Back from the customer: a brand that sells small toys online wants a solar powered vibrating cricket. It is a pocket-money insect that shakes itself across a table whenever the sun falls on it. They plan 300,000 a year.

Their last novelty came back with flat batteries and snapped legs. So this one has no battery, comes out of its packet ready to run, and stops by itself when it is put away.

What they ask for:

- Without its feelers it is at most 50 mm long, 30 mm wide and 30 mm high, and weighs at most 7 g.
- Two feelers, each at least 60 mm long, that sway as it runs. With them it must lie flat in a 90 x 80 mm tray.
- Eyes that move as it shakes.
- The web page will state 0.5 V and 0.048 W for the solar supply in full sun.
- On a clear day, with the sun 45 degrees above the horizon, it must start unaided and keep running, whichever way it faces.
- It must wander on a smooth, dry table, on a sunny sill or a patio.
- In the post and in small hands the legs get pushed about. A leg must spring back after 0.5 N on its foot from any side.
- A 70 N pull must not bring off a leg or a feeler.
- It must still run after a 1 m drop onto a hard floor, out of its packet.
- The age mark is three years and over, under EN 71.

It plugs into nothing and mates with nothing; the table is its only partner.

We are a plastic toy moulder. Our moulds open in one line and have no side slides, and assembly is done by hand at benches.

---

**1. What the sun must do**

The supply is set at 0.5 V and 0.048 W, or about 95 mA. One silicon cell works at 0.5 V. At 33 mA/cm² it needs about 3 cm², so I take a 25 x 13.5 mm cell. Its grid leaves 3.1 cm² open. It comes on a bought panel of 30 x 18 mm, about 2.5 mm thick under its resin, and that panel becomes the cricket's back.

The toy stands with its panel level, so that sun at 45° gives the same at every heading: 95 x sin 45° = 67 mA, or 66 mA less a small shadow. With front legs as short as the middle ones it would stand 4.7° nose down, and sun from behind would give only 95 x sin 40.3° = 61 mA. Everything downstream must start and run on the 66 mA.

A capacitor with a trigger circuit could store weak light and fire in bursts. It adds a board and more soldering, and 66 mA is enough in open sun without it. The panel therefore feeds the motor directly, and shade is the switch.

**2. A shake that lifts as well as pushes**

A flat coin motor would fit neatly under the panel, but its shaft stands upright. It pushes only sideways and never unloads the feet. I choose a 6 x 10 mm coreless motor lying along the body, with its half-round weight toward the tail. Each turn lightens the feet and pushes them sideways, so they slip.

The winding decides whether it works:

- With 5 ohms and 0.38 mN m/A, it draws 53 mA. That leaves 0.5 - 0.053 x 5 = 0.235 V for speed, or about 5,900 rpm.
- A 14 ohm winding of the same motor would leave about 0.06 V at the same drag, or some 900 rpm. That is too slow to shake anything.
- It starts on 40 mA at most, which is 0.015 mN m. The cell's 95 mA gives 0.036 mN m at stall, against 0.020 mN m running.

The unbalance is 0.34 g mm, so the force is 0.34 x 10⁻⁶ x 618² = 0.13 N. Even a 7 g toy weighs only 0.069 N. No gearing is needed, and the motor's own bronze sleeves carry the shaft.

**3. Legs that spring back**

The longest leg has its toe 25.4 mm from its root, so 0.5 N gives 12.7 N mm. An ABS leg at 30 MPa would have to be 1.6 mm thick, and it would creep if it lay bent in a packet. Stainless 301 spring wire of 0.6 mm sees 12.7 / 0.0212 = 600 MPa, or about 740 MPa on the inside of a bend, against a yield of about 1,500 MPa. It would stay bent from about 1 N.

Each pair of legs has its own shape. The toy stands on the front and rear toes, and the front shins are 3.4 mm longer than the middle ones, which keeps the panel level. The middle feet hang 3.3 mm clear, so small errors in their bending don't bring them onto the table. The other four are levelled at assembly.

A bare 0.6 mm wire end can hurt an eye, and it enters the 1 mm slot of the sharp-point tester however well it is tumbled. Each toe is therefore curled into a closed loop, 2 x (0.9 + 0.6) = 3 mm across.

Each upright root is 4.8 mm long. It is pressed between three crush ribs on a 0.55 mm circle inside a 0.75 mm hole. The ribs take up the play without stretching the whole boss, and glue can run down between them. The thigh lies in a 0.66 mm notch, which stops it from turning.

**4. A body built round the motor**

Body and head are green ABS. The panel lies glued on the body's flat top. Foam tape, 0.5 mm thick and squeezed to 0.35 mm, presses the motor into a 6.2 mm cradle with about 1 mm of wall below. The cradle centres the motor, and with it the panel.

The weight turns partly in an open tail, with 0.45 mm of room round it in the cradle. Six slots show the bright can.

Glue alone could let a panel edge lift after a knock. A tail lip therefore overlaps the rear edge by 1.8 mm, and a tab on the head overlaps the front by 2.3 mm. Both stand about 0.4 mm clear of the resin, because its height scatters.

**5. Getting the leads out of sight**

Two 0.5 mm leads rise from the motor's cap, stick to the foam tape and run forward. They leave under hollow shoulders to joints at the panel's front corners. The shoulder rims are notched 0.4 mm clear of the 0.9 mm high joints.

**6. A face that holds its feelers**

Two separate feelers would each hang on a drop of glue. Instead, one 0.5 mm nylon strand is folded behind the web between two holes, and its ends come out through the face. The fold sets their depth and takes a pull on both. A drop of glue keeps the strand from running through in play, but not under 70 N on one feeler. Bought 5 mm googly eyes stick on two flats.

The head has a tongue 9.4 mm long, round below and flat on top, so it cannot turn in the chest.

**7. Making it without slides**

- Body: injection moulded, parted at its top face. Steel reaching up through the tail opening forms the underside of hood and lip. Steel through three chest windows forms the underside of the straps that hold the tongue down. Most walls have 1° of draft, and faces where the mould's halves slide shut have 3°.
- Head: injection moulded, opening along the body, so holes, hollow, tongue and tab all lie in the line of draw.
- Legs: bent in one plane on a wire former, with each loop closed against its shin, then tumbled. The inside of each bend is 0.9 mm, or 1.5 wire diameters.
- Feelers: curled and heat-set on a spool, because cold nylon springs back. Then folded and cut.
- Foam pad: cut on a steel-rule die.
- Bought: panel, motor with weight and leads, eyes, solder.

**8. Assembly: solder in the open, close up last**

1. Turn the panel face down. Stick on pad and motor, press the leads onto the pad and solder them.
2. Stick the eyes on the head. Thread the strand from inside and glue its fold.
3. Press the six legs into the body from below.
4. Put glue on the body's top and in the cradle, keeping it off the weight.
5. Lower the panel with its front raised 2°, slide it 2.1 mm back under the lip and press it down. The cradle runs on 2.9 mm ahead of the motor for this slide.
6. Glue the tongue into the chest, so that the tab covers the panel's front edge.
7. Level the feet on a plate and try the toy under a lamp.

Legs can be straightened by hand. The glued toy is not meant to be opened.

**9. Check against the brief**

- Size without feelers: met, about 44.4 x 25.1 x 24.0 mm.
- Mass: met, 5.5 g.
- Feelers: length met, about 75 mm each. Sway to be tested.
- Tray: met, 79 x 66 mm.
- Moving eyes: loose pupils; to be tested.
- Supply: met by calculation, 0.5 V x 95 mA = 0.0475 W, or 0.048 W rounded.
- Sun at 45°: in the open, 95 x sin 45° x 0.98 = 66 mA at any heading, with about 2% taken off for the shadow of the tail lip or the head's tab, against 40 mA to start and 53 mA to run. That margin of a fifth is to be tested with real panels. On a sill, window glass takes a tenth or more and can use it up. The motor then turns more slowly, and wandering at that speed is to be tested. Below 40 mA it may not start at all: that leaves glass 1 - 40 / 66 = 39%, where short front legs would leave it 1 - 40 / 60 = 33%. Glazing coated against the sun's heat can take still more, and behind it the need is missed. That takes a larger panel, whose size has to be worked out from the glass; may the panel grow for it, and with it the figure on the web page?
- No battery, and stops in shade: met.
- Ready out of the packet: nothing is left to fit, charge or switch on. Whether the feet stay level through the post is to be tested.
- Wandering: to be tested; the path is random.
- 0.5 N on a foot: the wire springs back by calculation, at about 740 MPa in the longest leg. The plastic notches that stop it from turning are to be tested.
- 70 N pull: missed for the legs. Ribs and glue hold an estimated 45 to 80 N, and the low end misses. A plain root is simpler to press in, but each must be made longer and clinched over into a recess in the body's top before the panel covers it. That costs a bench stroke and some glue area. A clinch with 0.9 mm inside its bend also leaves the ribs only 2.2 of their 3.3 mm, or 45 x 2.2 / 3.3 = 30 N at the low end, so the hook must hold the other 40 N. Whether it does, how far the hard wire springs back up toward the panel, and which way the rear hooks can turn beside the motor's cradle have to be worked out and tried. Missed too for a pull on one feeler: the glue grips 3 mm of strand at the fold, or 4.7 mm², and at 2 MPa holds about 9 N. Friction round the web may triple that, no more. The strand needs a stop behind each hole, such as a crimped sleeve, and the head needs room for it. Feelers, fold and the head's glued joint are then to be tested.
- 1 m drop: to be tested. At 1,000 g, panel and motor pull with 3.5 g x 9,810 m/s² = 34 N. The glue should hold about 200 N, from 100 mm² at 2 MPa. A landing on one foot will leave that leg bent: the fall brings 5.5 g x 9.81 m/s² x 1 m = 54 mJ, and at 1 N the leg would have to give 108 mm to take it up. Whether it still runs then is open. If not, the body needs stops that catch the legs before they yield; or may the owner straighten them by hand?
- EN 71, three years and over: to be tested. The toes' 3 mm loops can't enter the 1 mm slot of the sharp-point tester, as bare wire ends would. A leg pulled out would bare the plain end of its root, so the 70 N hold must come first. With these legs I would not offer it for younger children.
- Volume of 300,000 a year: met for the two moulds, which at a usual 30 s a shot need 2,500 hours each. The wire former's rate for 1.8 million legs has to be worked out. Soldering, threading and pressing in the legs are handwork, so the rate at the benches is to be tested.

The model that follows still has plain roots, and a strand without stops. I will not release it before they are changed and tried; a larger panel and the straightening of legs wait for the buyer's answer.

design.py (build123d, millimetres) builds the pieces and their assembly, and ends with product, the parts list, where each made piece names the folder of its shop programs. Its other words: bodies: what moves as one, the first standing still; joins: how the copies of a body hold; joints: a tree, each at 0 in the pose drawn; flexible: thin and springy; cables: drawn only; order: each copy with the way it comes from, and how far; show: about six seconds of the product at work; slack: loose by nature, but captive; in_place: wound, tied or threaded where it sits; limbs: a latch, tab or flap that bends as part of its piece; yearly: how many are made in a year; spec: the ratings, loads, sizes and flows of such a product; turn: leaves its place by turning; drives: what moves each axis.

FILE: design.py
"""Solar vibrating cricket: a solar panel feeds an unbalanced motor, which shakes it along on six wire legs.

It stands on its feet, head toward +x. Body, head and panel are built from the middle of the panel's underside, z toward the sun."""
import functools
from math import asin, atan2, cos, degrees, hypot, radians, sin, tan

from build123d import *


DRAFT, SHUT_OFF = 1, 3  # of walls, and of faces where the mould's halves slide shut on each other
SIDES = (1, -1)  # left, right
LOW = (Align.CENTER, Align.CENTER, Align.MIN)
HIGH = (Align.CENTER, Align.CENTER, Align.MAX)

# Solar panel: one cell on a board, under a dome of resin
PANEL_L, PANEL_W, BOARD_T, BOARD_R = 30, 18, 1, 0.5
DOME_H, DOME_END, DOME_SIDE = 1.5, 4.5, 5  # its height, and the lengths over which it rises
CELL_L, CELL_W, CELL_T = 25, 13.5, 0.2
FINGERS, FINGER_PITCH, FINGER_W, GRID_T, BUS_W = 5, 2.4, 0.15, 0.05, 0.5  # the cell's silver grid
RIBBON_L, RIBBON_W = 10.8, 0.9  # lies on the bus bar
RIBBON_T, RIBBON_STEP, RIBBON_FOOT = 0.1, 0.5, 0.6  # from there down to the board
COPPER_T, MASK_T, TRACK_W, LAND_MARGIN = 0.035, 0.02, 0.5, 0.4
SOLDER_X, SOLDER_Y, SOLDER_D = 13.4, 7.3, 2.4  # the leads' joints, at the front corners
SOLDER_H = 0.9  # buries the lead's end
PAD_X, PAD_L, PAD_W, PAD_R = 1.5, 20, 4, 0.5  # double-sided foam tape: it carries the motor and its leads under the board
PAD_T, PAD_SET = 0.5, 0.35  # free, and as squeezed over the motor, which it presses into the cradle

# Body. Rows: x, half width, z of the underside, of the widest line and of the top
SEAT = PANEL_L / 2 + 0.2  # head and tail stand this far from the panel's middle
DECK = 0  # the body's top, on which the board is glued; tab and lip stand 0.4 clear of the resin, whose height scatters
TAIL_ROWS = [(-20.4, 0.3, -0.5, DECK, 0.15), (-20.2, 0.85, -1, DECK, 0.55), (-19.6, 1.55, -1.85, DECK, 1.05),
             (-18.5, 2.3, -2.9, DECK, 1.7), (-17, 3.05, -4.1, DECK, 2.4), (-SEAT, 3.7, -5.25, DECK, 3.05)]
ABDOMEN_ROWS = [(*row, DECK, DECK) for row in (TAIL_ROWS[-1][:3], (-13, 4.2, -6.5), (-10.5, 4.65, -7.2), (-7, 4.9, -7.35), (-3, 4.9, -7.35),
                                               (0.5, 4.9, -7.35))]
CHEST_ROWS = [(*row, DECK, DECK) for row in ((2.1, 4.9, -8.4), (9, 4.85, -8.2), (15.4, 4.8, -7.85))]
WAIST_ROWS = [ABDOMEN_ROWS[-1], CHEST_ROWS[0]]  # a straight slope between two creases
LEAN = 0.96  # draws a section's flanks in from its widest line, for draft
BELOW = 10  # reach of the cuts that open the belly
SEAM_R = 0.15
CAGE_END, RIM_FRONT, RIM_REAR, RIM_R = -10.4, -2.8, -1.5, 0.3  # end of the motor cage, and the tail's rims behind it
RIM_ROOT_R = 0.6
OPENING_FRONT, OPENING_REAR = 3.1, 2.35
HOOD_END, HOOD_FRONT, HOOD_REAR, HOOD_DRAFT = -19.2, 2.15, 0.75, 4  # the room under the tail's hood
DIMPLE_X, DIMPLE_Z, DIMPLE_SLOPE, DIMPLE_R = -17.6, 1.95, 24, 5  # a shallow round mark on the hood: its floor, and the radius of its hollow
LIP_W, LIP_L, LIP_Z, LIP_SLOPE, LIP_R = 4, 2, 1.65, 23, 0.3  # the tail's lip over the panel
SLOT_X, SLOT_L, SLOT_PITCH, SLOT_TOPS, KEEL_W = -8.2, 1.5, 3.15, (-4.2, -4.7, -5.2), 1.4  # abdomen slots, from the rear
WINDOWS, WINDOW_L, WINDOW_W, WINDOW_PITCH, WINDOW_Z = 3, 1.8, 3.2, 3, -8.2  # chest windows, at their mouths
WINDOW_X = 10.1
TROUGH_W, TROUGH_Z, TROUGH_R = 4.4, -1.8, 0.5  # way of the leads
WELL_W, WELL_Z, WELL_START, WELL_END = 5.2, -7.1, 2.2, 5.1  # room before the motor's cap, where the leads rise
SHOULDER_X, SHOULDER_Y, SHOULDER_Z, SHOULDER_R, SHOULDER_WALL = 12.75, 5.5, -0.45, 2.25, 0.95
SHOULDER_RIM = -0.75
RELIEF_D, RELIEF_Z, RELIEF_FLARE = 2.2, -1.3, 20  # a notch in each shoulder's rim, 0.4 clear of a hand-soldered joint
BOSS_D, BOSS_Y, BOSS_R, BOSS_BLEND = 3.1, 4, 0.35, 0.4  # leg bosses
NOTCH_W, NOTCH_MOUTH, NOTCH_THROAT = 0.66, 1.2, 0.9  # the notch at the thigh, and both ends of the funnel that leads the root in
# A leg's root is pressed in between crush ribs, 0.05 tight over 3.3 mm. They yield and spare the boss, and the deck's glue runs down between them.
# Together they hold about 45 to 80 N; under a pressed foot the leg bends before it pries at its root with 40 N
LEG_HOLE, LEG_GRIP, RIBS, RIB_W, RIB_LEAD = 0.75, 0.55, 3, 0.25, 0.2  # the hole, the circle inside its ribs, their width and lead-in

# Head, in rows as the body
HEAD_ROWS = [(14.9, 4.85, -7.9, 0.3, 3.35), (16.5, 4.7, -7.65, 0.3, 3.25), (18, 4.35, -7.05, 0.2, 3.05),
             (19.5, 3.8, -6, 0.1, 2.65), (20.8, 3.1, -4.5, 0, 2), (21.6, 2.25, -3.05, -0.1, 1.3),
             (22.05, 1.25, -1.75, -0.2, 0.6), (22.2, 0.35, -0.7, -0.3, 0)]
SKULL_ROWS = [(14.8, 3.7, -6.7, 0.2, 2.15), (16.5, 3.3, -6.4, 0.2, 2.05), (18.5, 2.4, -5.3, 0, 1.7),
              (20.3, 1.7, -3.4, -0.2, 1.1)]  # its hollow
BROW = 2.7  # fullness of the head's upper half
TAB_ROWS, TAB_R = [(12.7, 3.6, 2.6, 3.5), (SEAT, 3.7, 2.15, 3.55), (17.8, 3.3, 2.25, 2.85)], 0.25  # over the panel: x, width, underside, top
TAB_TIP_R = 0.2
TONGUE_W, TONGUE_Z, TONGUE_TOP, TONGUE_END, TONGUE_PLAY, LEAD_IN, CHIN_RIB = 2.6, -4.2, -3, 5.8, 0.12, 0.3, 1.2

# Eyes and feelers
EYE_X, EYE_Y, EYE_Z, EYE_TURN, EYE_DIP = 18.7, 3.6, -1, 25, 4  # middle of a seat; it looks a little forward and down
EYE_D, EYE_BACK, EYE_H, EYE_FOOT_D, EYE_TOP_D, EYE_R, EYE_FILM = 5, 0.3, 2.8, 4.4, 3.4, 1, 0.15
PUPIL_D, PUPIL_DROP = 1.7, 0.98
FEELER_D, FEELER_HOLE, FEELER_Y, FEELER_Z = 0.5, 0.65, 0.95, -0.3
FEELER_STRAIGHT, FEELER_R, FEELER_CURL = 4.8, 19.2, 212
FOLD_X = 20.9  # both feelers are one strand, whose fold lies against the web between the two holes
FEELER_ROOT, FEELER_SWAY = 1.6, 6  # it leaves the head there, and sways so many degrees each way

# Legs: (length, slope below the level) of thigh and shin, from corner to corner; a closed loop ends the shin
WIRE_D, THIGH_Z = 0.6, -5.1  # a foot carries under 0.2 N at work; from about 1 N sideways its leg stays bent
BEND_R, LOOP_TURN = 1.2, 305  # the loop turns so many degrees, until the wire's end is within 0.1 of the shin
ROOT_L, WIRE_CHAMFER = 4.8, 0.1  # the root ends just under the deck
FRONT_LEG = ((10, 2), (13.8, 79))  # its shin brings the panel level
SHORT_LEG = ((10, 2), (10.4, 79))
LONG_LEG = ((14, 1), (14.5, 72))
LEG_FREE, LEG_FLEX = 1.9, 1.5  # it leaves its boss there, and springs up by so many degrees
# x of the boss, z of its end, heading of the left leg, shape of the leg
HIPS = {"front": (10.3, -6.2, 27, FRONT_LEG), "middle": (5.2, -6.2, 145, SHORT_LEG), "rear": (0.1, -5.8, 159, LONG_LEG)}

# Coreless vibration motor 6 x 10; its own z runs from the can's face toward the weight
MOTOR_D, MOTOR_L, MOTOR_X, CAN_R = 6, 10, -9, 0.4
MOTOR_Z = -PAD_SET - MOTOR_D / 2
SHAFT_D, SHAFT_OUT, NOSE_D, NOSE_L = 0.8, 3.8, 2, 0.35
WEIGHT_R, WEIGHT_L, WEIGHT_GAP, HUB_W, HUB_H, HUB_R, CRIMP = 2.35, 2.5, 0.55, 1.8, 0.95, 0.3, (0.4, 0.5, 0.7)
GROOVE_Y, GROOVE_R = 1.15, 0.2  # along the weight, beside its hub
CRADLE_D, CRADLE_PLAY, CRADLE_END, WEIGHT_ROOM = 6.2, 0.2, 3.9, 0.45
CAN_WALL, TUBE_L, BUSH_D, BUSH_L, BUSH_PLAY, END_PLAY = 0.25, 6.4, 1.5, 1.2, 0.04, 0.05
MAGNET_D, MAGNET_L, MAGNET_Z = 4.2, 5.4, -0.9
COIL_D, COIL_WALL, COIL_Z, COIL_L, DISC_T = 5.1, 0.3, -0.7, 6.7, 0.6
COMMUTATOR_D, COMMUTATOR_L, CAP_L, CAP_FLOOR, CAP_WALL = 1.3, 1.3, 2.2, 1, 0.5
BRUSH_T, BRUSH_W, BRUSH_L, POST_D, POST_L, LEAD_D, LEAD_Y = 0.08, 0.5, 2.2, 0.5, 2, 0.5, 1.5
LEAD_R, LEAD_FREE = 1.8, 0.2  # the leads' bends, which begin so far from the cap
TUCK, TUCK_TILT = 2.1, 2  # the panel slides so far under the lip, with its front raised by so many degrees

SEAM = Plane((SEAT, 0, 0), x_dir=(0, 1, 0), z_dir=(cos(radians(DRAFT)), 0, -sin(radians(DRAFT))))  # between body and head
CAGE = Plane((CAGE_END, 0, RIM_FRONT), z_dir=(cos(radians(SHUT_OFF)), 0, sin(radians(SHUT_OFF))))  # the motor cage's end
LIP = Plane((-SEAT, 0, LIP_Z), z_dir=(-sin(radians(LIP_SLOPE)), 0, cos(radians(LIP_SLOPE))))  # underside of hood and lip


def polar(length, angle):
    return Vector(length * cos(radians(angle)), length * sin(radians(angle)))


def hull(rows, top=1):
    """A smooth solid along x through rows; top: 1 is nearly an ellipse, more is fuller."""
    with BuildPart() as solid:
        for x, half, low, waist, high in rows:
            with BuildSketch(Plane.YZ.offset(x)):
                with BuildLine():
                    for z, weight, y in ((low, 1, half), (high, top, -half)):
                        pull = waist + (z - waist) * (1 + 1 / (3 * weight))
                        if z == waist:
                            Line((y, waist), (-y, waist))
                        else:
                            Bezier((y, waist), (LEAN * y, pull), (-LEAN * y, pull), (-y, waist), weights=[1, weight, weight, 1])
                make_face()
        loft()
    return solid.part


def u_section(x, width, floor, top, draft=0):
    """A round-bottomed section across the body at x."""
    flank = polar(width / 2, -draft) + Vector(0, floor + width / 2)
    rim = flank.X + (top - flank.Y) * tan(radians(draft))
    with BuildSketch(Plane.YZ.offset(x)) as section:
        with BuildLine():
            ThreePointArc((-flank.X, flank.Y), (0, floor), flank)
            Polyline(flank, (rim, top), (-rim, top), (-flank.X, flank.Y))
        make_face()
    return section.sketch


def channel(x0, x1, width, floor, draft=DRAFT):
    """A round-bottomed pocket that opens toward the panel."""
    with BuildPart() as pocket:
        extrude(u_section(x0 - 1, width, floor, 1, draft), amount=x1 - x0 + 2, dir=(1, 0, 0))
        with BuildSketch(Plane.XY.offset(floor - 1)):
            with Locations(((x0 + x1) / 2, 0)):
                Rectangle(x1 - x0, 2 * width)
        extrude(amount=3 - floor, taper=-draft, mode=Mode.INTERSECT)
    return pocket.part


def window_row(low, high, width):
    """Three posts in a row along the chest; their front and back lean as the mould's shut-offs do."""
    with BuildPart() as posts:
        for k in range(WINDOWS):
            for z in (low, high):
                with BuildSketch(Plane.XY.offset(z)):
                    with Locations((WINDOW_X + (k - (WINDOWS - 1) / 2) * WINDOW_PITCH, 0)):
                        Rectangle(WINDOW_L - 2 * (z - WINDOW_Z) * tan(radians(SHUT_OFF)), width - (z - WINDOW_Z) * tan(radians(DRAFT)))
            loft()
    return posts.part


def chest_windows():
    return window_row(-BELOW, TONGUE_TOP + TONGUE_PLAY, WINDOW_W)


def abdomen_slots():
    with BuildPart() as slots:
        for row, top in enumerate(SLOT_TOPS):
            with BuildSketch(Plane.XY.offset(top)):
                with Locations((SLOT_X + row * SLOT_PITCH, 0)), GridLocations(0, KEEL_W + MOTOR_D, 1, 2):
                    Rectangle(SLOT_L, MOTOR_D)
            extrude(amount=-BELOW, taper=-DRAFT / 2)
        with Locations(*[(HIPS["rear"][0], side * BOSS_Y, DECK) for side in SIDES]):  # the front row keeps clear of the rear legs' bosses
            Cone(BOSS_D / 2 - BELOW * tan(radians(DRAFT)) + BOSS_BLEND / 4, BOSS_D / 2 + BOSS_BLEND / 4, BELOW, align=HIGH, mode=Mode.SUBTRACT)
    return slots.part


def tail_room():
    """The opening under the tail, and the room under its hood."""
    with BuildPart() as room:
        with BuildSketch(Plane.XY.offset(RIM_FRONT)):
            Polygon((HOOD_END, -HOOD_REAR), (1 - SEAT, -HOOD_FRONT - 0.4), (1 - SEAT, HOOD_FRONT + 0.4), (HOOD_END, HOOD_REAR), align=None)
        extrude(amount=5, taper=HOOD_DRAFT)
        split(bisect_by=LIP, keep=Keep.BOTTOM)
        split(bisect_by=Plane.YZ.offset(-SEAT), keep=Keep.BOTTOM)
        for z in (DECK, RIM_FRONT - 2 * RIM_ROOT_R):
            wider, front = (RIM_FRONT - z) * tan(radians(DRAFT)), CAGE_END + (RIM_FRONT - z) * tan(radians(SHUT_OFF))
            flare = (OPENING_FRONT - OPENING_REAR) * (front - CAGE_END) / (CAGE_END + SEAT)
            with BuildSketch(Plane.XY.offset(z)):
                Polygon((-SEAT, -OPENING_REAR - wider), (front, -OPENING_FRONT - flare - wider),
                        (front, OPENING_FRONT + flare + wider), (-SEAT, OPENING_REAR + wider), align=None)
        loft()
    return room.part


def shoulder_bar(radius):
    """Both shoulders: half a round bar with ball ends, across the chest."""
    with BuildPart() as bar:
        with BuildSketch(Plane.XY.offset(SHOULDER_Z)):
            with Locations((SHOULDER_X, 0)):
                SlotCenterToCenter(2 * SHOULDER_Y, 2 * radius, rotation=90)
            split(bisect_by=Plane.YZ.offset(SHOULDER_X))
        revolve(axis=Axis((SHOULDER_X, 0, SHOULDER_Z), (0, 1, 0)), revolution_arc=180)
    return bar.part


@functools.cache
def body_room():
    """All that is hollowed out of the body from the panel's side."""
    with BuildPart() as room:
        # Motor cradle: it centres the motor and with it the panel, and the last rib is their stop.
        # It runs on past the cap, for the motor slides back in it as the panel goes under the lip
        add(channel(MOTOR_X - CRADLE_PLAY, CRADLE_END, CRADLE_D, MOTOR_Z - MOTOR_D / 2))
        add(channel(CAGE_END - 1, MOTOR_X + 1, 2 * (WEIGHT_R + WEIGHT_ROOM), MOTOR_Z - WEIGHT_R - WEIGHT_ROOM))
        add(channel(WELL_START, WELL_END, WELL_W, WELL_Z))
        # Saddles for the head's tongue
        add(channel(WELL_END - 1, SEAT + 1, TONGUE_W + 2 * TONGUE_PLAY, TONGUE_Z - TONGUE_W / 2 - TONGUE_PLAY, SHUT_OFF))
        # A trough and the hollow shoulders cover the pad and the leads on their way to the panel's corners
        with BuildSketch(Plane.XY.offset(TROUGH_Z)):
            with Locations((WELL_END - 1, 0)):
                RectangleRounded(SHOULDER_X - WELL_END + 2, TROUGH_W, TROUGH_R, align=(Align.MIN, Align.CENTER))
        extrude(amount=1 - TROUGH_Z, taper=-DRAFT)
        add(shoulder_bar(SHOULDER_R - SHOULDER_WALL))
        with BuildSketch(Plane.XY.offset(SHOULDER_Z)):
            with Locations((SHOULDER_X, 0)):
                SlotCenterToCenter(2 * SHOULDER_Y, 2 * (SHOULDER_R - SHOULDER_WALL), rotation=90)
        extrude(amount=1 - SHOULDER_Z)
        # Room for the solder joints
        with Locations(*[(SOLDER_X, side * SOLDER_Y, RELIEF_Z) for side in SIDES]):
            Cone(RELIEF_D / 2, RELIEF_D / 2 + (1 - RELIEF_Z) * tan(radians(RELIEF_FLARE)), 1 - RELIEF_Z, align=LOW)
    return room.part


def hip(name, side):
    """Where a leg's root and thigh meet, with x along the thigh."""
    x, _, heading, _ = HIPS[name]
    return Pos(x, side * BOSS_Y, THIGH_Z) * Rot(0, 0, side * heading)


def leg_boss(end):
    with BuildPart() as boss:
        with Locations((0, 0, DECK)):
            Cone(BOSS_D / 2 + (end - DECK) * tan(radians(DRAFT)), BOSS_D / 2, DECK - end, align=HIGH)
        fillet(boss.edges().group_by(Axis.Z)[0], BOSS_R)
    return boss.part


def root_hole():
    """From the hip's bend up through the deck, with its crush ribs."""
    with BuildPart() as hole:
        with BuildSketch(Plane.XY.offset(BEND_R)):
            Circle(LEG_HOLE / 2)
            with PolarLocations(LEG_HOLE / 2, RIBS, start_angle=180):
                Rectangle(LEG_HOLE / 2, RIB_W, mode=Mode.SUBTRACT)
            Circle(LEG_GRIP / 2)
        extrude(amount=DECK - THIGH_Z - BEND_R)
        with Locations((0, 0, BEND_R)):
            Cone(NOTCH_THROAT / 2, LEG_GRIP / 2 - 0.02, RIB_LEAD, align=LOW)
    return hole.part


def leg_socket(end):
    """Hole for a leg's root, with its funnel, and the notch whose floor stops the thigh and whose sides keep it from turning."""
    bottom, r = end - THIGH_Z - 0.5, WIRE_D / 2
    with BuildPart() as socket:
        with BuildSketch(Plane.XZ):
            with BuildLine():
                Polyline((r, BEND_R), (0, BEND_R), (0, bottom), (BOSS_D * 0.7, bottom), (BOSS_D * 0.7, r), (BEND_R, r))
                RadiusArc((BEND_R, r), (r, BEND_R), BEND_R - r)
            make_face()
        extrude(amount=NOTCH_W, both=True)
        with BuildSketch(Plane.XY.offset(bottom)):
            Rectangle(2 * BOSS_D, NOTCH_W - 2 * bottom * tan(radians(DRAFT)))
        extrude(amount=BEND_R - bottom + 1, taper=DRAFT, mode=Mode.INTERSECT)
        with Locations((0, 0, BEND_R)):
            Cone(NOTCH_MOUTH / 2, NOTCH_THROAT / 2, BEND_R - bottom, align=HIGH)
        add(root_hole())
    return socket.part


@functools.cache
def make_body():
    with BuildPart() as body:
        add(hull(TAIL_ROWS))
        hood_face = body.faces().sort_by(Axis.X)[-1]
        for rows in (ABDOMEN_ROWS, WAIST_ROWS, CHEST_ROWS):
            add(hull(rows))
        split(bisect_by=SEAM, keep=Keep.BOTTOM)
        fillet(body.faces().sort_by(Axis.X)[-1].edges().filter_by(GeomType.LINE, reverse=True), SEAM_R)
        # The belly ends at the motor cage; a shallow rim runs on to the tail
        with BuildSketch(Plane.XZ) as step:
            Polygon((CAGE_END, RIM_FRONT), (TAIL_ROWS[0][0] - 1, RIM_REAR), (TAIL_ROWS[0][0] - 1, -BELOW),
                    (CAGE_END + (BELOW + RIM_FRONT) * tan(radians(SHUT_OFF)), -BELOW), align=None)
            fillet(step.vertices().sort_by_distance((CAGE_END, RIM_FRONT))[0], RIM_ROOT_R)
        extrude(amount=PANEL_W / 2, both=True, mode=Mode.SUBTRACT)
        rim = body.faces().filter_by(GeomType.PLANE).sort_by_distance((-SEAT, 0, RIM_FRONT))[0]
        fillet(rim.edges().filter_by(GeomType.LINE, reverse=True), RIM_R)
        # The hood's crown runs on as a lip over the panel
        with BuildSketch(Plane.YZ.offset(-SEAT)):
            add(Plane.YZ.offset(-SEAT).to_local_coords(hood_face))
            with Locations((0, LIP_Z)):
                Rectangle(LIP_W, LIP_W, align=(Align.CENTER, Align.MIN), mode=Mode.INTERSECT)
        extrude(amount=LIP_L / cos(radians(LIP_SLOPE)), dir=(cos(radians(LIP_SLOPE)), 0, sin(radians(LIP_SLOPE))))
        fillet(body.edges().sort_by(Axis.Z)[-1], LIP_R)
        with Locations(Pos(DIMPLE_X, 0, DIMPLE_Z) * Rot(0, -DIMPLE_SLOPE, 0) * Pos(0, 0, DIMPLE_R) * Rot(90, 0, 0)):
            Sphere(DIMPLE_R, rotation=(0, 0, 90), mode=Mode.SUBTRACT)
        add(tail_room(), mode=Mode.SUBTRACT)
        # Leg bosses, blended into the flanks; then slots and shoulders
        for x, end, _, _ in HIPS.values():
            for side in SIDES:
                trunk, boss = body.part, Pos(x, side * BOSS_Y, 0) * leg_boss(end)
                add(boss)
                fillet([edge for edge in new_edges(trunk, boss, combined=body.part) if edge.center().Z < DECK - BOSS_BLEND], BOSS_BLEND)
        add(abdomen_slots(), mode=Mode.SUBTRACT)
        add(shoulder_bar(SHOULDER_R).split(Plane.XY.offset(SHOULDER_RIM), keep=Keep.BOTTOM))
        add(body_room(), mode=Mode.SUBTRACT)
        # Straps over the windows hold the head's tongue down in its saddles
        add(window_row(TONGUE_TOP + TONGUE_PLAY, TROUGH_Z, WINDOW_W + 1))
        add(chest_windows(), mode=Mode.SUBTRACT)
        for name, (_, end, _, _) in HIPS.items():
            with Locations(*[hip(name, side) for side in SIDES]):
                add(leg_socket(end), mode=Mode.SUBTRACT)
    return body.part


def eye_seat(side):
    """The flat that an eye sits on: z out of the head, y upward."""
    out = polar(1, side * (90 - EYE_TURN)) - Vector(0, 0, tan(radians(EYE_DIP)))
    return Plane((EYE_X, side * EYE_Y, EYE_Z), x_dir=Vector(0, 0, 1).cross(out), z_dir=out)


FEELER_HOLES = [Pos(SKULL_ROWS[-1][0], side * FEELER_Y, FEELER_Z) * Rot(0, 90, 0) for side in SIDES]  # from inside the face


def head_room():
    """The hollow of the head, round the root of the tongue and its rib, with the lead-ins of the feelers' holes."""
    with BuildPart() as room:
        add(hull(SKULL_ROWS, BROW))
        add(tongue(), mode=Mode.SUBTRACT)
        with BuildSketch(Plane.YZ.offset(SKULL_ROWS[0][0])):
            with Locations((0, TONGUE_Z)):
                Rectangle(CHIN_RIB, -TONGUE_Z, align=(Align.CENTER, Align.MAX))
        extrude(amount=SKULL_ROWS[-1][0] - SKULL_ROWS[0][0], taper=-DRAFT, mode=Mode.SUBTRACT)
        with Locations(*FEELER_HOLES):
            Cone(FEELER_HOLE / 2 + LEAD_IN, FEELER_HOLE / 2, LEAD_IN, align=LOW)
    return room.part


def tongue():
    """Round below and flat on top, so that the head can't turn; it tapers to a lead-in."""
    with BuildPart() as bar:
        for x in (TONGUE_END, SKULL_ROWS[-1][0]):
            less = (SEAT - x) * tan(radians(DRAFT / 2))
            add(u_section(x, TONGUE_W - 2 * less, TONGUE_Z - TONGUE_W / 2 + less, TONGUE_TOP - less))
        loft()
        chamfer(bar.faces().sort_by(Axis.X)[0].edges(), LEAD_IN)
    return bar.part


@functools.cache
def make_head():
    with BuildPart() as head:
        add(hull(HEAD_ROWS, BROW))
        split(bisect_by=SEAM)
        for side in SIDES:
            split(bisect_by=eye_seat(side), keep=Keep.BOTTOM)
        add(head_room(), mode=Mode.SUBTRACT)
        add(tongue().split(SEAM, keep=Keep.BOTTOM))
        # Tab over the panel's front edge
        for x, width, low, high in TAB_ROWS:
            with BuildSketch(Plane.YZ.offset(x)):
                with Locations((0, (low + high) / 2)):
                    RectangleRounded(width, high - low, TAB_R)
        loft(ruled=True)
        fillet(head.faces().filter_by(Axis.X).sort_by_distance((TAB_ROWS[0][0], 0, TAB_ROWS[0][3]))[0].edges(), TAB_TIP_R)
        with Locations(*FEELER_HOLES):
            Cylinder(FEELER_HOLE / 2, FEELER_STRAIGHT, align=LOW, mode=Mode.SUBTRACT)
    return head.part


def leg_corners(shape):
    """Root, hip, knee and ankle, in the leg's plane."""
    corners = [Vector(0, ROOT_L), Vector(0, 0)]
    for length, slope in shape:
        corners.append(corners[-1] + polar(length, -slope))
    return corners


def loop_centre(shape):
    """Middle of the loop at the toe, in the leg's plane."""
    return leg_corners(shape)[-1] + polar(BEND_R, 90 - shape[-1][1])


def toe_loop(shape):
    """Start, middle and end of the loop, which closes against the shin and shields the wire's end."""
    return [loop_centre(shape) + polar(BEND_R, turn - 90 - shape[-1][1]) for turn in (0, LOOP_TURN / 2, LOOP_TURN)]


def wire_leg(shape):
    with BuildPart() as leg:
        with BuildLine():
            FilletPolyline(*[(corner.X, 0, corner.Y) for corner in leg_corners(shape)], radius=BEND_R)
            ThreePointArc(*[(point.X, 0, point.Y) for point in toe_loop(shape)])
        with BuildSketch(Plane.XY.offset(ROOT_L)):
            Circle(WIRE_D / 2)
        sweep()
        chamfer([end.edge() for end in leg.faces().filter_by(GeomType.PLANE)], WIRE_CHAMFER)
    return leg.part


def make_front_leg():
    return wire_leg(FRONT_LEG)


def make_short_leg():
    return wire_leg(SHORT_LEG)


def make_long_leg():
    return wire_leg(LONG_LEG)


def make_feeler():
    """Both feelers: one strand, folded in its middle."""
    with BuildPart() as feeler:
        with BuildLine() as strand:
            ThreePointArc((0, FEELER_Y), (-FEELER_Y, 0), (0, -FEELER_Y))
            for side in SIDES:
                stem = Line((0, side * FEELER_Y), (FEELER_STRAIGHT, side * FEELER_Y))
                JernArc(stem @ 1, stem % 1, FEELER_R, side * FEELER_CURL)
        with BuildSketch(Plane(strand.wire() @ 0, z_dir=strand.wire() % 0)):
            Circle(FEELER_D / 2)
        sweep()
    return feeler.part


SOLDER = [Pos(SOLDER_X, side * SOLDER_Y, 0) for side in SIDES]  # minus, plus
RIBBON_X = (CELL_L - RIBBON_W) / 2


def make_panel_copper():
    """The cell's back to the plus pad; the ribbon's foot to the minus pad."""
    foot = (RIBBON_X, CELL_W / 2 + RIBBON_STEP + RIBBON_FOOT / 2)
    tracks = [((SOLDER_X, -SOLDER_Y), (CELL_L / 2 - 2 * LAND_MARGIN, 2 * LAND_MARGIN - CELL_W / 2)), (foot, (SOLDER_X, SOLDER_Y))]
    with BuildPart() as copper:
        with BuildSketch(Plane.XY.offset(BOARD_T)):  # lands
            Rectangle(CELL_L - 2 * LAND_MARGIN, CELL_W - 2 * LAND_MARGIN)
            with Locations(foot):
                Rectangle(RIBBON_W, RIBBON_FOOT)
        extrude(amount=-MASK_T - COPPER_T)
        with BuildSketch(Plane.XY.offset(BOARD_T - MASK_T)):  # tracks, under the mask
            for start, end in tracks:
                SlotCenterPoint((Vector(start) + Vector(end)) / 2, end, TRACK_W)
        extrude(amount=-COPPER_T)
        with Locations(*SOLDER):  # pads on the underside, and their vias
            Cylinder(SOLDER_D / 2, COPPER_T, align=LOW)
            Cylinder(TRACK_W / 3, BOARD_T - MASK_T, align=LOW)
    return copper.part


def make_panel_board():
    with BuildPart() as board:
        with BuildSketch():
            RectangleRounded(PANEL_L, PANEL_W, BOARD_R)
        extrude(amount=BOARD_T)
        add(make_panel_copper(), mode=Mode.SUBTRACT)
    return board.part


def make_solar_cells():
    with BuildPart() as cell:
        Box(CELL_L, CELL_W, CELL_T, align=LOW)
    return cell.part


def make_cell_grid():
    """Fingers and a bus bar, and the ribbon that runs along the bar and down to the board."""
    under = [(-RIBBON_L, CELL_T), (RIBBON_T, CELL_T), (RIBBON_STEP, 0), (RIBBON_STEP + RIBBON_FOOT, 0)]
    with BuildPart() as grid:
        with BuildSketch(Plane.XY.offset(CELL_T)):
            with GridLocations(0, FINGER_PITCH, 1, FINGERS):
                Rectangle(CELL_L, FINGER_W)
            with Locations(((CELL_L - BUS_W) / 2, 0)):
                Rectangle(BUS_W, CELL_W)
        extrude(amount=GRID_T)
        with BuildSketch(Plane.YZ.shift_origin((0, CELL_W / 2, 0)).offset(RIBBON_X)):
            Polygon(*under, *[(y, z + RIBBON_T) for y, z in reversed(under)], align=None)
        extrude(amount=RIBBON_W / 2, both=True)
    return grid.part


def make_resin_dome():
    """The clear dome, as it levels out on the board."""
    with BuildPart() as resin:
        with BuildSketch():
            RectangleRounded(PANEL_L, PANEL_W, BOARD_R)
        extrude(amount=2 * DOME_H)
        for plane, half, run in ((Plane.XZ, PANEL_L / 2, DOME_END), (Plane.YZ, PANEL_W / 2, DOME_SIDE)):
            with BuildSketch(plane):
                with BuildLine():
                    TangentArc((half - run, DOME_H), (half + 0.1, 0.1), tangent=(1, 0))
                    Polyline((half + 0.1, 0.1), (half + 0.1, 2 * DOME_H), (half - run, 2 * DOME_H), (half - run, DOME_H))
                make_face()
                mirror(about=Plane.YZ)
            extrude(amount=PANEL_L, both=True, mode=Mode.SUBTRACT)
        split(bisect_by=Plane.XY.offset(DOME_H), keep=Keep.BOTTOM)
        add(make_solar_cells(), mode=Mode.SUBTRACT)
        add(make_cell_grid(), mode=Mode.SUBTRACT)
    return resin.part


def make_solder_joint():
    with BuildPart() as blob:
        with BuildSketch(Plane.XZ):
            with BuildLine():
                TangentArc((0, -SOLDER_H), (SOLDER_D / 2, 0), tangent=(1, 0))
                Polyline((SOLDER_D / 2, 0), (0, 0), (0, -SOLDER_H))
            make_face()
        revolve()
    return blob.part


def make_foam_pad():
    """At its free thickness."""
    with BuildPart() as pad:
        with BuildSketch():
            RectangleRounded(PAD_L, PAD_W, PAD_R)
        extrude(amount=PAD_T)
    return pad.part


def make_eye_back():
    with BuildPart() as back:
        Cylinder(EYE_D / 2, EYE_BACK, align=LOW)
    return back.part


def make_eye_dome():
    with BuildPart() as dome:
        for film, mode in ((0, Mode.ADD), (EYE_FILM, Mode.SUBTRACT)):
            with BuildSketch(Plane.XZ) as outline:
                Polygon((0, EYE_BACK), (EYE_FOOT_D / 2 - film, EYE_BACK), (EYE_TOP_D / 2 - film, EYE_H - film), (0, EYE_H - film), align=None)
                fillet(outline.vertices().group_by(Axis.Y)[-1].sort_by(Axis.X)[-1], EYE_R - film)
            revolve(mode=mode)
        with BuildSketch(Plane.XY.offset(EYE_BACK)):
            Circle(EYE_D / 2)
            Circle(EYE_FOOT_D / 2 - EYE_FILM / 2, mode=Mode.SUBTRACT)
        extrude(amount=EYE_FILM)
    return dome.part


def make_pupil():
    with BuildPart() as pupil:
        Sphere(PUPIL_D / 2)
    return pupil.part


def make_motor_can():
    with BuildPart() as can:
        Cylinder(MOTOR_D / 2, MOTOR_L, align=HIGH)
        fillet(can.edges().group_by(Axis.Z)[-1], CAN_R)
        with Locations((0, 0, -CAN_WALL)):
            Cylinder(MOTOR_D / 2 - CAN_WALL, MOTOR_L, align=HIGH, mode=Mode.SUBTRACT)
        with Locations((0, 0, NOSE_L)):  # bearing tube
            Cylinder(NOSE_D / 2, NOSE_L + TUBE_L, align=HIGH)
            Cylinder(BUSH_D / 2, NOSE_L + TUBE_L, align=HIGH, mode=Mode.SUBTRACT)
    return can.part


def sleeve(outer, inner, top, length):
    with BuildPart() as ring:
        with BuildSketch(Plane.XY.offset(top)):
            Circle(outer / 2)
            Circle(inner / 2, mode=Mode.SUBTRACT)
        extrude(amount=-length)
    return ring.part


def make_motor_bush():
    return sleeve(BUSH_D, SHAFT_D + BUSH_PLAY, 0, BUSH_L)


def make_motor_magnet():
    return sleeve(MAGNET_D, NOSE_D, MAGNET_Z, MAGNET_L)


def make_motor_cap():
    with BuildPart() as cap:
        with Locations((0, 0, -MOTOR_L)):
            Cylinder(MOTOR_D / 2 - CAN_WALL, CAP_L, align=LOW)
        with Locations((0, 0, CAP_FLOOR - MOTOR_L)):
            Cylinder(MOTOR_D / 2 - CAN_WALL - CAP_WALL, CAP_L, align=LOW, mode=Mode.SUBTRACT)
        with Locations(*[(0, side * LEAD_Y, -MOTOR_L) for side in SIDES]):
            Hole(POST_D / 2)
    return cap.part


def make_motor_brush():
    """A leaf on a post that takes a lead through the cap; drawn as it lies against the commutator"""
    with BuildPart() as brush:
        with Locations((0, LEAD_Y, -MOTOR_L)):
            Cylinder(POST_D / 2, POST_L, align=LOW)
            with Locations(Pos(0, 0, POST_L) * Rot(0, 0, degrees(asin(COMMUTATOR_D / 2 / LEAD_Y)))):
                Box(BRUSH_T, BRUSH_L, BRUSH_W, align=(Align.MIN, Align.MAX, Align.MAX))
    return brush.part


def make_motor_shaft():
    with BuildPart() as shaft:
        with Locations((0, 0, SHAFT_OUT)):
            Cylinder(SHAFT_D / 2, SHAFT_OUT + MOTOR_L - CAP_FLOOR - END_PLAY, align=HIGH)
        chamfer(shaft.edges().filter_by(GeomType.CIRCLE), 0.1)
    return shaft.part


def make_motor_coil():
    """The cup-shaped winding with its disc and commutator."""
    with BuildPart() as coil:
        with Locations((0, 0, COIL_Z)):
            Cylinder(COIL_D / 2, COIL_L, align=HIGH)
            Cylinder(COMMUTATOR_D / 2, COIL_L + COMMUTATOR_L, align=HIGH)
            Cylinder(COIL_D / 2 - COIL_WALL, COIL_L - DISC_T, align=HIGH, mode=Mode.SUBTRACT)
            Cylinder(SHAFT_D / 2, MOTOR_L, align=HIGH, mode=Mode.SUBTRACT)
    return coil.part


def make_eccentric_weight():
    """A half cylinder toward +x, with a hub that is crimped onto the shaft."""
    with BuildPart() as weight:
        with BuildSketch(Plane.XY.offset(WEIGHT_GAP)) as outline:
            Circle(WEIGHT_R)
            split(bisect_by=Plane.YZ)
            Rectangle(2 * HUB_H, HUB_W)
            fillet(outline.vertices().group_by(Axis.X)[0], HUB_R)
            Circle(SHAFT_D / 2, mode=Mode.SUBTRACT)
            with Locations(*[(0, side * GROOVE_Y) for side in SIDES]):
                Circle(GROOVE_R, mode=Mode.SUBTRACT)
        extrude(amount=WEIGHT_L)
        with Locations((-HUB_H, 0, WEIGHT_GAP + WEIGHT_L / 3)):
            Box(*CRIMP, mode=Mode.SUBTRACT)
    return weight.part


def on_leg(name, side, point):
    """A point of a leg's plane, in the body's coordinates."""
    return (hip(name, side) * Pos(point.X, 0, point.Y)).position


# It stands level, on the loops of the front and rear legs; the middle feet hang clear of the floor
TOE = on_leg("front", 1, loop_centre(FRONT_LEG))
HEEL = on_leg("rear", 1, loop_centre(LONG_LEG))
STRIDE = TOE - HEEL
PITCH = degrees(atan2(STRIDE.Z, STRIDE.X))
STAND = Pos(0, 0, BEND_R + WIRE_D / 2 + TOE.X * sin(radians(PITCH)) - TOE.Z * cos(radians(PITCH))) * Rot(0, PITCH, 0)


def at(x=0, y=0, z=0, place=STAND):
    """A point of the standing cricket."""
    return [round(v, 3) for v in (place * Pos(x, y, z)).position]


def way(x=0, y=0, z=0, place=STAND):
    """A direction of the standing cricket."""
    return [round(v, 5) for v in ((place * Pos(x, y, z)).position - place.position).normalized()]

MOTOR = STAND * Plane((MOTOR_X, 0, MOTOR_Z), x_dir=(0, 0, 1), z_dir=(-1, 0, 0)).location
BOARD_TOP = STAND * Pos(0, 0, BOARD_T)
EYES = [STAND * eye_seat(side).location * Rot(0, 0, -side * PITCH * cos(radians(EYE_TURN))) for side in SIDES]
PUPIL = Pos(0, -PUPIL_DROP, EYE_BACK + PUPIL_D / 2 + 0.03)  # the bead lies at the bottom of its dome
FOLD = STAND * Pos(FOLD_X, 0, FEELER_Z)
LEGS = {f"{kind} leg-{k + 1}": (name, side) for kind, name in (("Front", "front"), ("Short", "middle"), ("Long", "rear"))
        for k, side in enumerate(SIDES)}

if __name__ == "__main__":
    front_leg, short_leg, long_leg = make_front_leg(), make_short_leg(), make_long_leg()
    assembly = Compound(children=[
        STAND * make_body(),  # Body-1
        STAND * make_head(),  # Head-1
        *[STAND * hip("front", side) * front_leg for side in SIDES],  # Front leg
        *[STAND * hip("middle", side) * short_leg for side in SIDES],  # Short leg
        *[STAND * hip("rear", side) * long_leg for side in SIDES],  # Long leg
        FOLD * make_feeler(),  # Feeler-1
        *[place * make_eye_back() for place in EYES],  # Eye back
        *[place * make_eye_dome() for place in EYES],  # Eye dome
        *[place * PUPIL * make_pupil() for place in EYES],  # Pupil
        STAND * make_panel_board(),  # Panel board-1
        STAND * make_panel_copper(),  # Panel copper-1
        BOARD_TOP * make_solar_cells(),  # Solar cells-1
        BOARD_TOP * make_cell_grid(),  # Cell grid-1
        BOARD_TOP * Pos(0, 0, -MASK_T) * make_resin_dome(),  # Resin dome-1
        *[STAND * place * make_solder_joint() for place in SOLDER],  # Solder joint
        STAND * Pos(PAD_X, 0, -PAD_T) * make_foam_pad(),  # Foam pad-1
        MOTOR * make_motor_can(),  # Motor can-1
        MOTOR * make_motor_magnet(),  # Motor magnet-1
        *[MOTOR * Pos(0, 0, z) * make_motor_bush() for z in (NOSE_L, BUSH_L - TUBE_L)],  # Motor bush
        MOTOR * make_motor_cap(),  # Motor cap-1
        *[MOTOR * Rot(0, 0, turn) * make_motor_brush() for turn in (0, 180)],  # Motor brush
        MOTOR * make_motor_shaft(),  # Motor shaft-1
        MOTOR * make_motor_coil(),  # Motor coil-1
        MOTOR * make_eccentric_weight(),  # Eccentric weight-1
    ])

GREEN = "#9bd648 plastic"
VIBRATOR = "coreless vibration motor 6 x 10 with eccentric weight and leads, low-voltage winding, 0.5 V, 55 mA, 5 ohms, starts on 40 mA at most"
GOOGLY_EYE = "self-adhesive googly eye 5 mm"
SOLAR_PANEL = "small solar panel 0.5 V 95 mA, one cell, 30 x 18 x 2.5, epoxy"
NAMES = {1: "left", -1: "right"}
ROTOR = ["Motor shaft-1", "Motor coil-1", "Eccentric weight-1"]
STATOR = ["Motor can-1", "Motor magnet-1", "Motor bush-1", "Motor bush-2", "Motor cap-1", "Motor brush-1", "Motor brush-2"]
PANEL = ["Panel board-1", "Panel copper-1", "Solar cells-1", "Cell grid-1", "Resin dome-1"]
UP, DOWN, AHEAD = way(z=1), way(z=-1), way(x=1)


def lead(side, colour):
    """From the motor's cap up to the pad, along its adhesive, and out under a shoulder to its solder joint."""
    cap, run = MOTOR_X + MOTOR_L, -PAD_T - LEAD_D / 2
    rise = cap + LEAD_FREE + LEAD_R
    stations = [((cap, LEAD_Y, MOTOR_Z), (1, 0, 0)),
                ((rise, LEAD_Y, (MOTOR_Z + run) / 2), (0.6, 0, 1)),
                ((rise + LEAD_R + LEAD_FREE, LEAD_Y, run), (1, 0, 0)),
                ((SHOULDER_X - LEAD_R, LEAD_Y, run), (1, 0, 0)),
                ((SHOULDER_X, LEAD_Y + LEAD_R, run), (0, 1, 0)),
                ((SHOULDER_X, SHOULDER_Y - 0.5, run + 0.15), (0, 1, 0.15)),
                ((SOLDER_X - 0.2, SOLDER_Y - 0.5, -LEAD_D / 2), (0.4, 1, 0.1))]
    return {"d": LEAD_D, "finish": colour,
            "through": [["body", at(x, side * y, z), way(u, side * v, w)] for (x, y, z), (u, v, w) in stations]}


def shake(beat):
    swing = (-1) ** beat
    move = {"motor": 500 * (beat + 1)}
    for side in SIDES:
        move[f"{NAMES[side]} feeler"] = side * swing * FEELER_SWAY
        move[f"{NAMES[side]} pupil"] = swing * (70 + 25 * side)
        for k, name in enumerate(HIPS):
            move[f"{NAMES[side]} {name} leg"] = LEG_FLEX * (side * swing * (-1) ** k > 0)
    return {"move": move, "seconds": 0.25, "steady": True}


product = {
    "name": "Solar vibrating cricket",
    "yearly": 300000,
    "pieces": {
        "Body": {"folder": "body", "material": "ABS", "finish": GREEN},
        "Head": {"folder": "head", "material": "ABS", "finish": GREEN},
        "Front leg": {"folder": "front_leg", "material": "stainless spring steel 301", "finish": "stainless steel"},
        "Short leg": {"folder": "short_leg", "material": "stainless spring steel 301", "finish": "stainless steel"},
        "Long leg": {"folder": "long_leg", "material": "stainless spring steel 301", "finish": "stainless steel"},
        # The filament takes its curl hot, on the spool, before it is folded and cut
        "Feeler": {"folder": "feeler", "material": "PA6", "finish": "#86d65a plastic", "flexible": True},
        "Foam pad": {"folder": "foam_pad", "material": "foam", "finish": "white"},
        # Panel, eyes and motor are each bought as one unit, and drawn part by part
        "Panel board": {"bought": SOLAR_PANEL, "material": "fibreglass and epoxy", "finish": "black plastic", "grams": 0.97},
        "Panel copper": {"bought": SOLAR_PANEL, "material": "tinned copper", "finish": "tinned", "grams": 0.1},
        "Solar cells": {"bought": SOLAR_PANEL, "material": "silicon", "finish": "#1c2244 plastic", "grams": 0.15},
        "Cell grid": {"bought": SOLAR_PANEL, "material": "silver", "finish": "silver", "grams": 0.02},
        "Resin dome": {"bought": SOLAR_PANEL, "material": "epoxy", "finish": "clear", "grams": 0.66},
        "Solder joint": {"bought": "lead-free solder Sn99.3Cu0.7", "material": "tin", "finish": "tinned", "grams": 0.018},
        "Eye back": {"bought": GOOGLY_EYE, "material": "PS", "finish": "white plastic", "grams": 0.008},
        "Eye dome": {"bought": GOOGLY_EYE, "material": "PET", "finish": "clear", "grams": 0.008},
        "Pupil": {"bought": GOOGLY_EYE, "material": "PS", "finish": "black plastic", "grams": 0.003},
        "Motor can": {"bought": VIBRATOR, "material": "steel, nickel plated", "finish": "nickel", "grams": 0.46},
        "Motor magnet": {"bought": VIBRATOR, "material": "NdFeB", "finish": "nickel", "grams": 0.43},
        "Motor bush": {"bought": VIBRATOR, "material": "sintered bronze", "finish": "bronze", "grams": 0.01},
        "Motor cap": {"bought": VIBRATOR, "material": "PA6", "finish": "black plastic", "grams": 0.04},
        "Motor brush": {"bought": VIBRATOR, "material": "silver-palladium", "finish": "silver", "grams": 0.003},
        "Motor shaft": {"bought": VIBRATOR, "material": "stainless steel", "finish": "steel", "grams": 0.05},
        "Motor coil": {"bought": VIBRATOR, "material": "copper", "finish": "copper", "grams": 0.2},
        "Eccentric weight": {"bought": VIBRATOR, "material": "tungsten alloy", "finish": "nickel", "grams": 0.42},
    },
    "bodies": {"body": ["Body-1"], "rotor": ROTOR, "left pupil": ["Pupil-1"], "right pupil": ["Pupil-2"]},
    "joins": [
        *[[leg, "Body-1", how] for leg in LEGS for how in ("press", "glue")],
        *[[piece, "Body-1", "glue"] for piece in ("Head-1", "Motor can-1", "Panel board-1")],
        # The fold takes a pull on the feelers; a drop of glue round it keeps the strand from running through
        ["Feeler-1", "Head-1", "glue"],
        # Pad and eyes stick by their own adhesive
        *[["Foam pad-1", piece, "glue"] for piece in ("Motor can-1", "Panel board-1")],
        *[[f"Eye back-{k}", "Head-1", "glue"] for k in (1, 2)],
        *[[f"Solder joint-{k}", "Panel copper-1", "solder"] for k in (1, 2)],
        # Inside the panel, as it is sold
        ["Solar cells-1", "Panel copper-1", "solder"],
        ["Resin dome-1", "Panel board-1", "glue"],
    ],
    "joints": [
        {"name": "motor", "type": "hinge", "on": "body", "moves": "rotor", "at": at(place=MOTOR), "axis": way(z=1, place=MOTOR)},
        *[{"name": f"{NAMES[side]} pupil", "type": "hinge", "on": "body", "moves": f"{NAMES[side]} pupil", "slack": True,
           "at": at(z=PUPIL.position.Z, place=eye), "axis": way(z=1, place=eye)} for side, eye in zip(SIDES, EYES)],
    ],
    "limbs": [
        *[{"name": f"{NAMES[side]} {name} leg", "of": leg, "box": [[LEG_FREE, -1, -20], [25, 1, 1]], "range": [0, LEG_FLEX],
           "at": at(LEG_FREE, place=STAND * hip(name, side)), "axis": way(y=-1, place=STAND * hip(name, side))}
          for leg, (name, side) in LEGS.items()],
        *[{"name": f"{NAMES[side]} feeler", "of": "Feeler-1", "box": [[FEELER_ROOT, min(0, side * 45), -1], [30, max(0, side * 45), 1]],
           "range": [-FEELER_SWAY, FEELER_SWAY], "at": at(FEELER_ROOT, side * FEELER_Y, place=FOLD), "axis": way(y=1)} for side in SIDES],
    ],
    # About 0.38 mN m/A: on the cell's 0.5 V it takes 53 mA at some 5900 rpm, where 0.34 g mm of unbalance shakes with 0.13 N,
    # 2.4 times the toy's weight. It starts on 40 mA at most, and the cell's 95 mA limit its peak
    "drives": [{"joint": "motor", "by": ["Motor can-1", "Motor shaft-1"], "rated": 0.00002, "peak": 0.000036, "speed": 35400}],
    # Supply: one cell with 3.1 cm2 of open silicon, 0.5 V and 95 mA square to full sun; 67 mA with the sun 45 degrees high,
    # and the 40 mA of a start at 25 degrees. No battery, switch or driver. Shade stops it.
    # Motor (95 mA at most, stalled): blue lead to the minus pad under the left shoulder, red lead to the plus pad under the right one.
    "cables": [lead(1, "blue plastic"), lead(-1, "red plastic")],
    "order": [
        # On the upturned panel, in a nest: the motor is stuck on the pad, and its leads are pressed onto the pad and soldered
        {"group": "panel", "steps": [
            {"put": PANEL},
            {"put": ["Foam pad-1"], "from": DOWN, "travel": 5},
            {"put": STATOR + ROTOR, "from": DOWN, "travel": 5},
            {"put": ["Solder joint-1", "Solder joint-2"], "from": DOWN, "travel": 5}]},
        {"group": "head", "steps": [
            {"put": ["Head-1"]},
            *[{"put": [f"Eye back-{k + 1}", f"Eye dome-{k + 1}", f"Pupil-{k + 1}"], "from": way(z=1, place=eye), "travel": 6} for k, eye in enumerate(EYES)],
            # Both ends go through the face from inside, and are drawn out until the fold seats
            {"put": ["Feeler-1"], "in_place": "threaded"}]},
        {"put": ["Body-1"]},
        {"put": list(LEGS), "from": DOWN, "travel": 10},
        # Panel, motor and leads go in as one, front raised: down into the cradle, back under the lip, and down onto the glue
        {"put": ["@panel"], "turn": {"at": at(-PANEL_L / 2), "axis": way(y=-1), "angle": TUCK_TILT},
         "path": [[round(TUCK * (a + u * tan(radians(LIP_SLOPE))), 3) for a, u in zip(AHEAD, UP)], [10 * u for u in UP]]},
        {"put": ["@head"], "from": AHEAD, "travel": 14},
    ],
    "show": [shake(beat) for beat in range(24)],
    "spec": {"grams": 5.5, "volts": 0.5, "watts": 0.048},
}
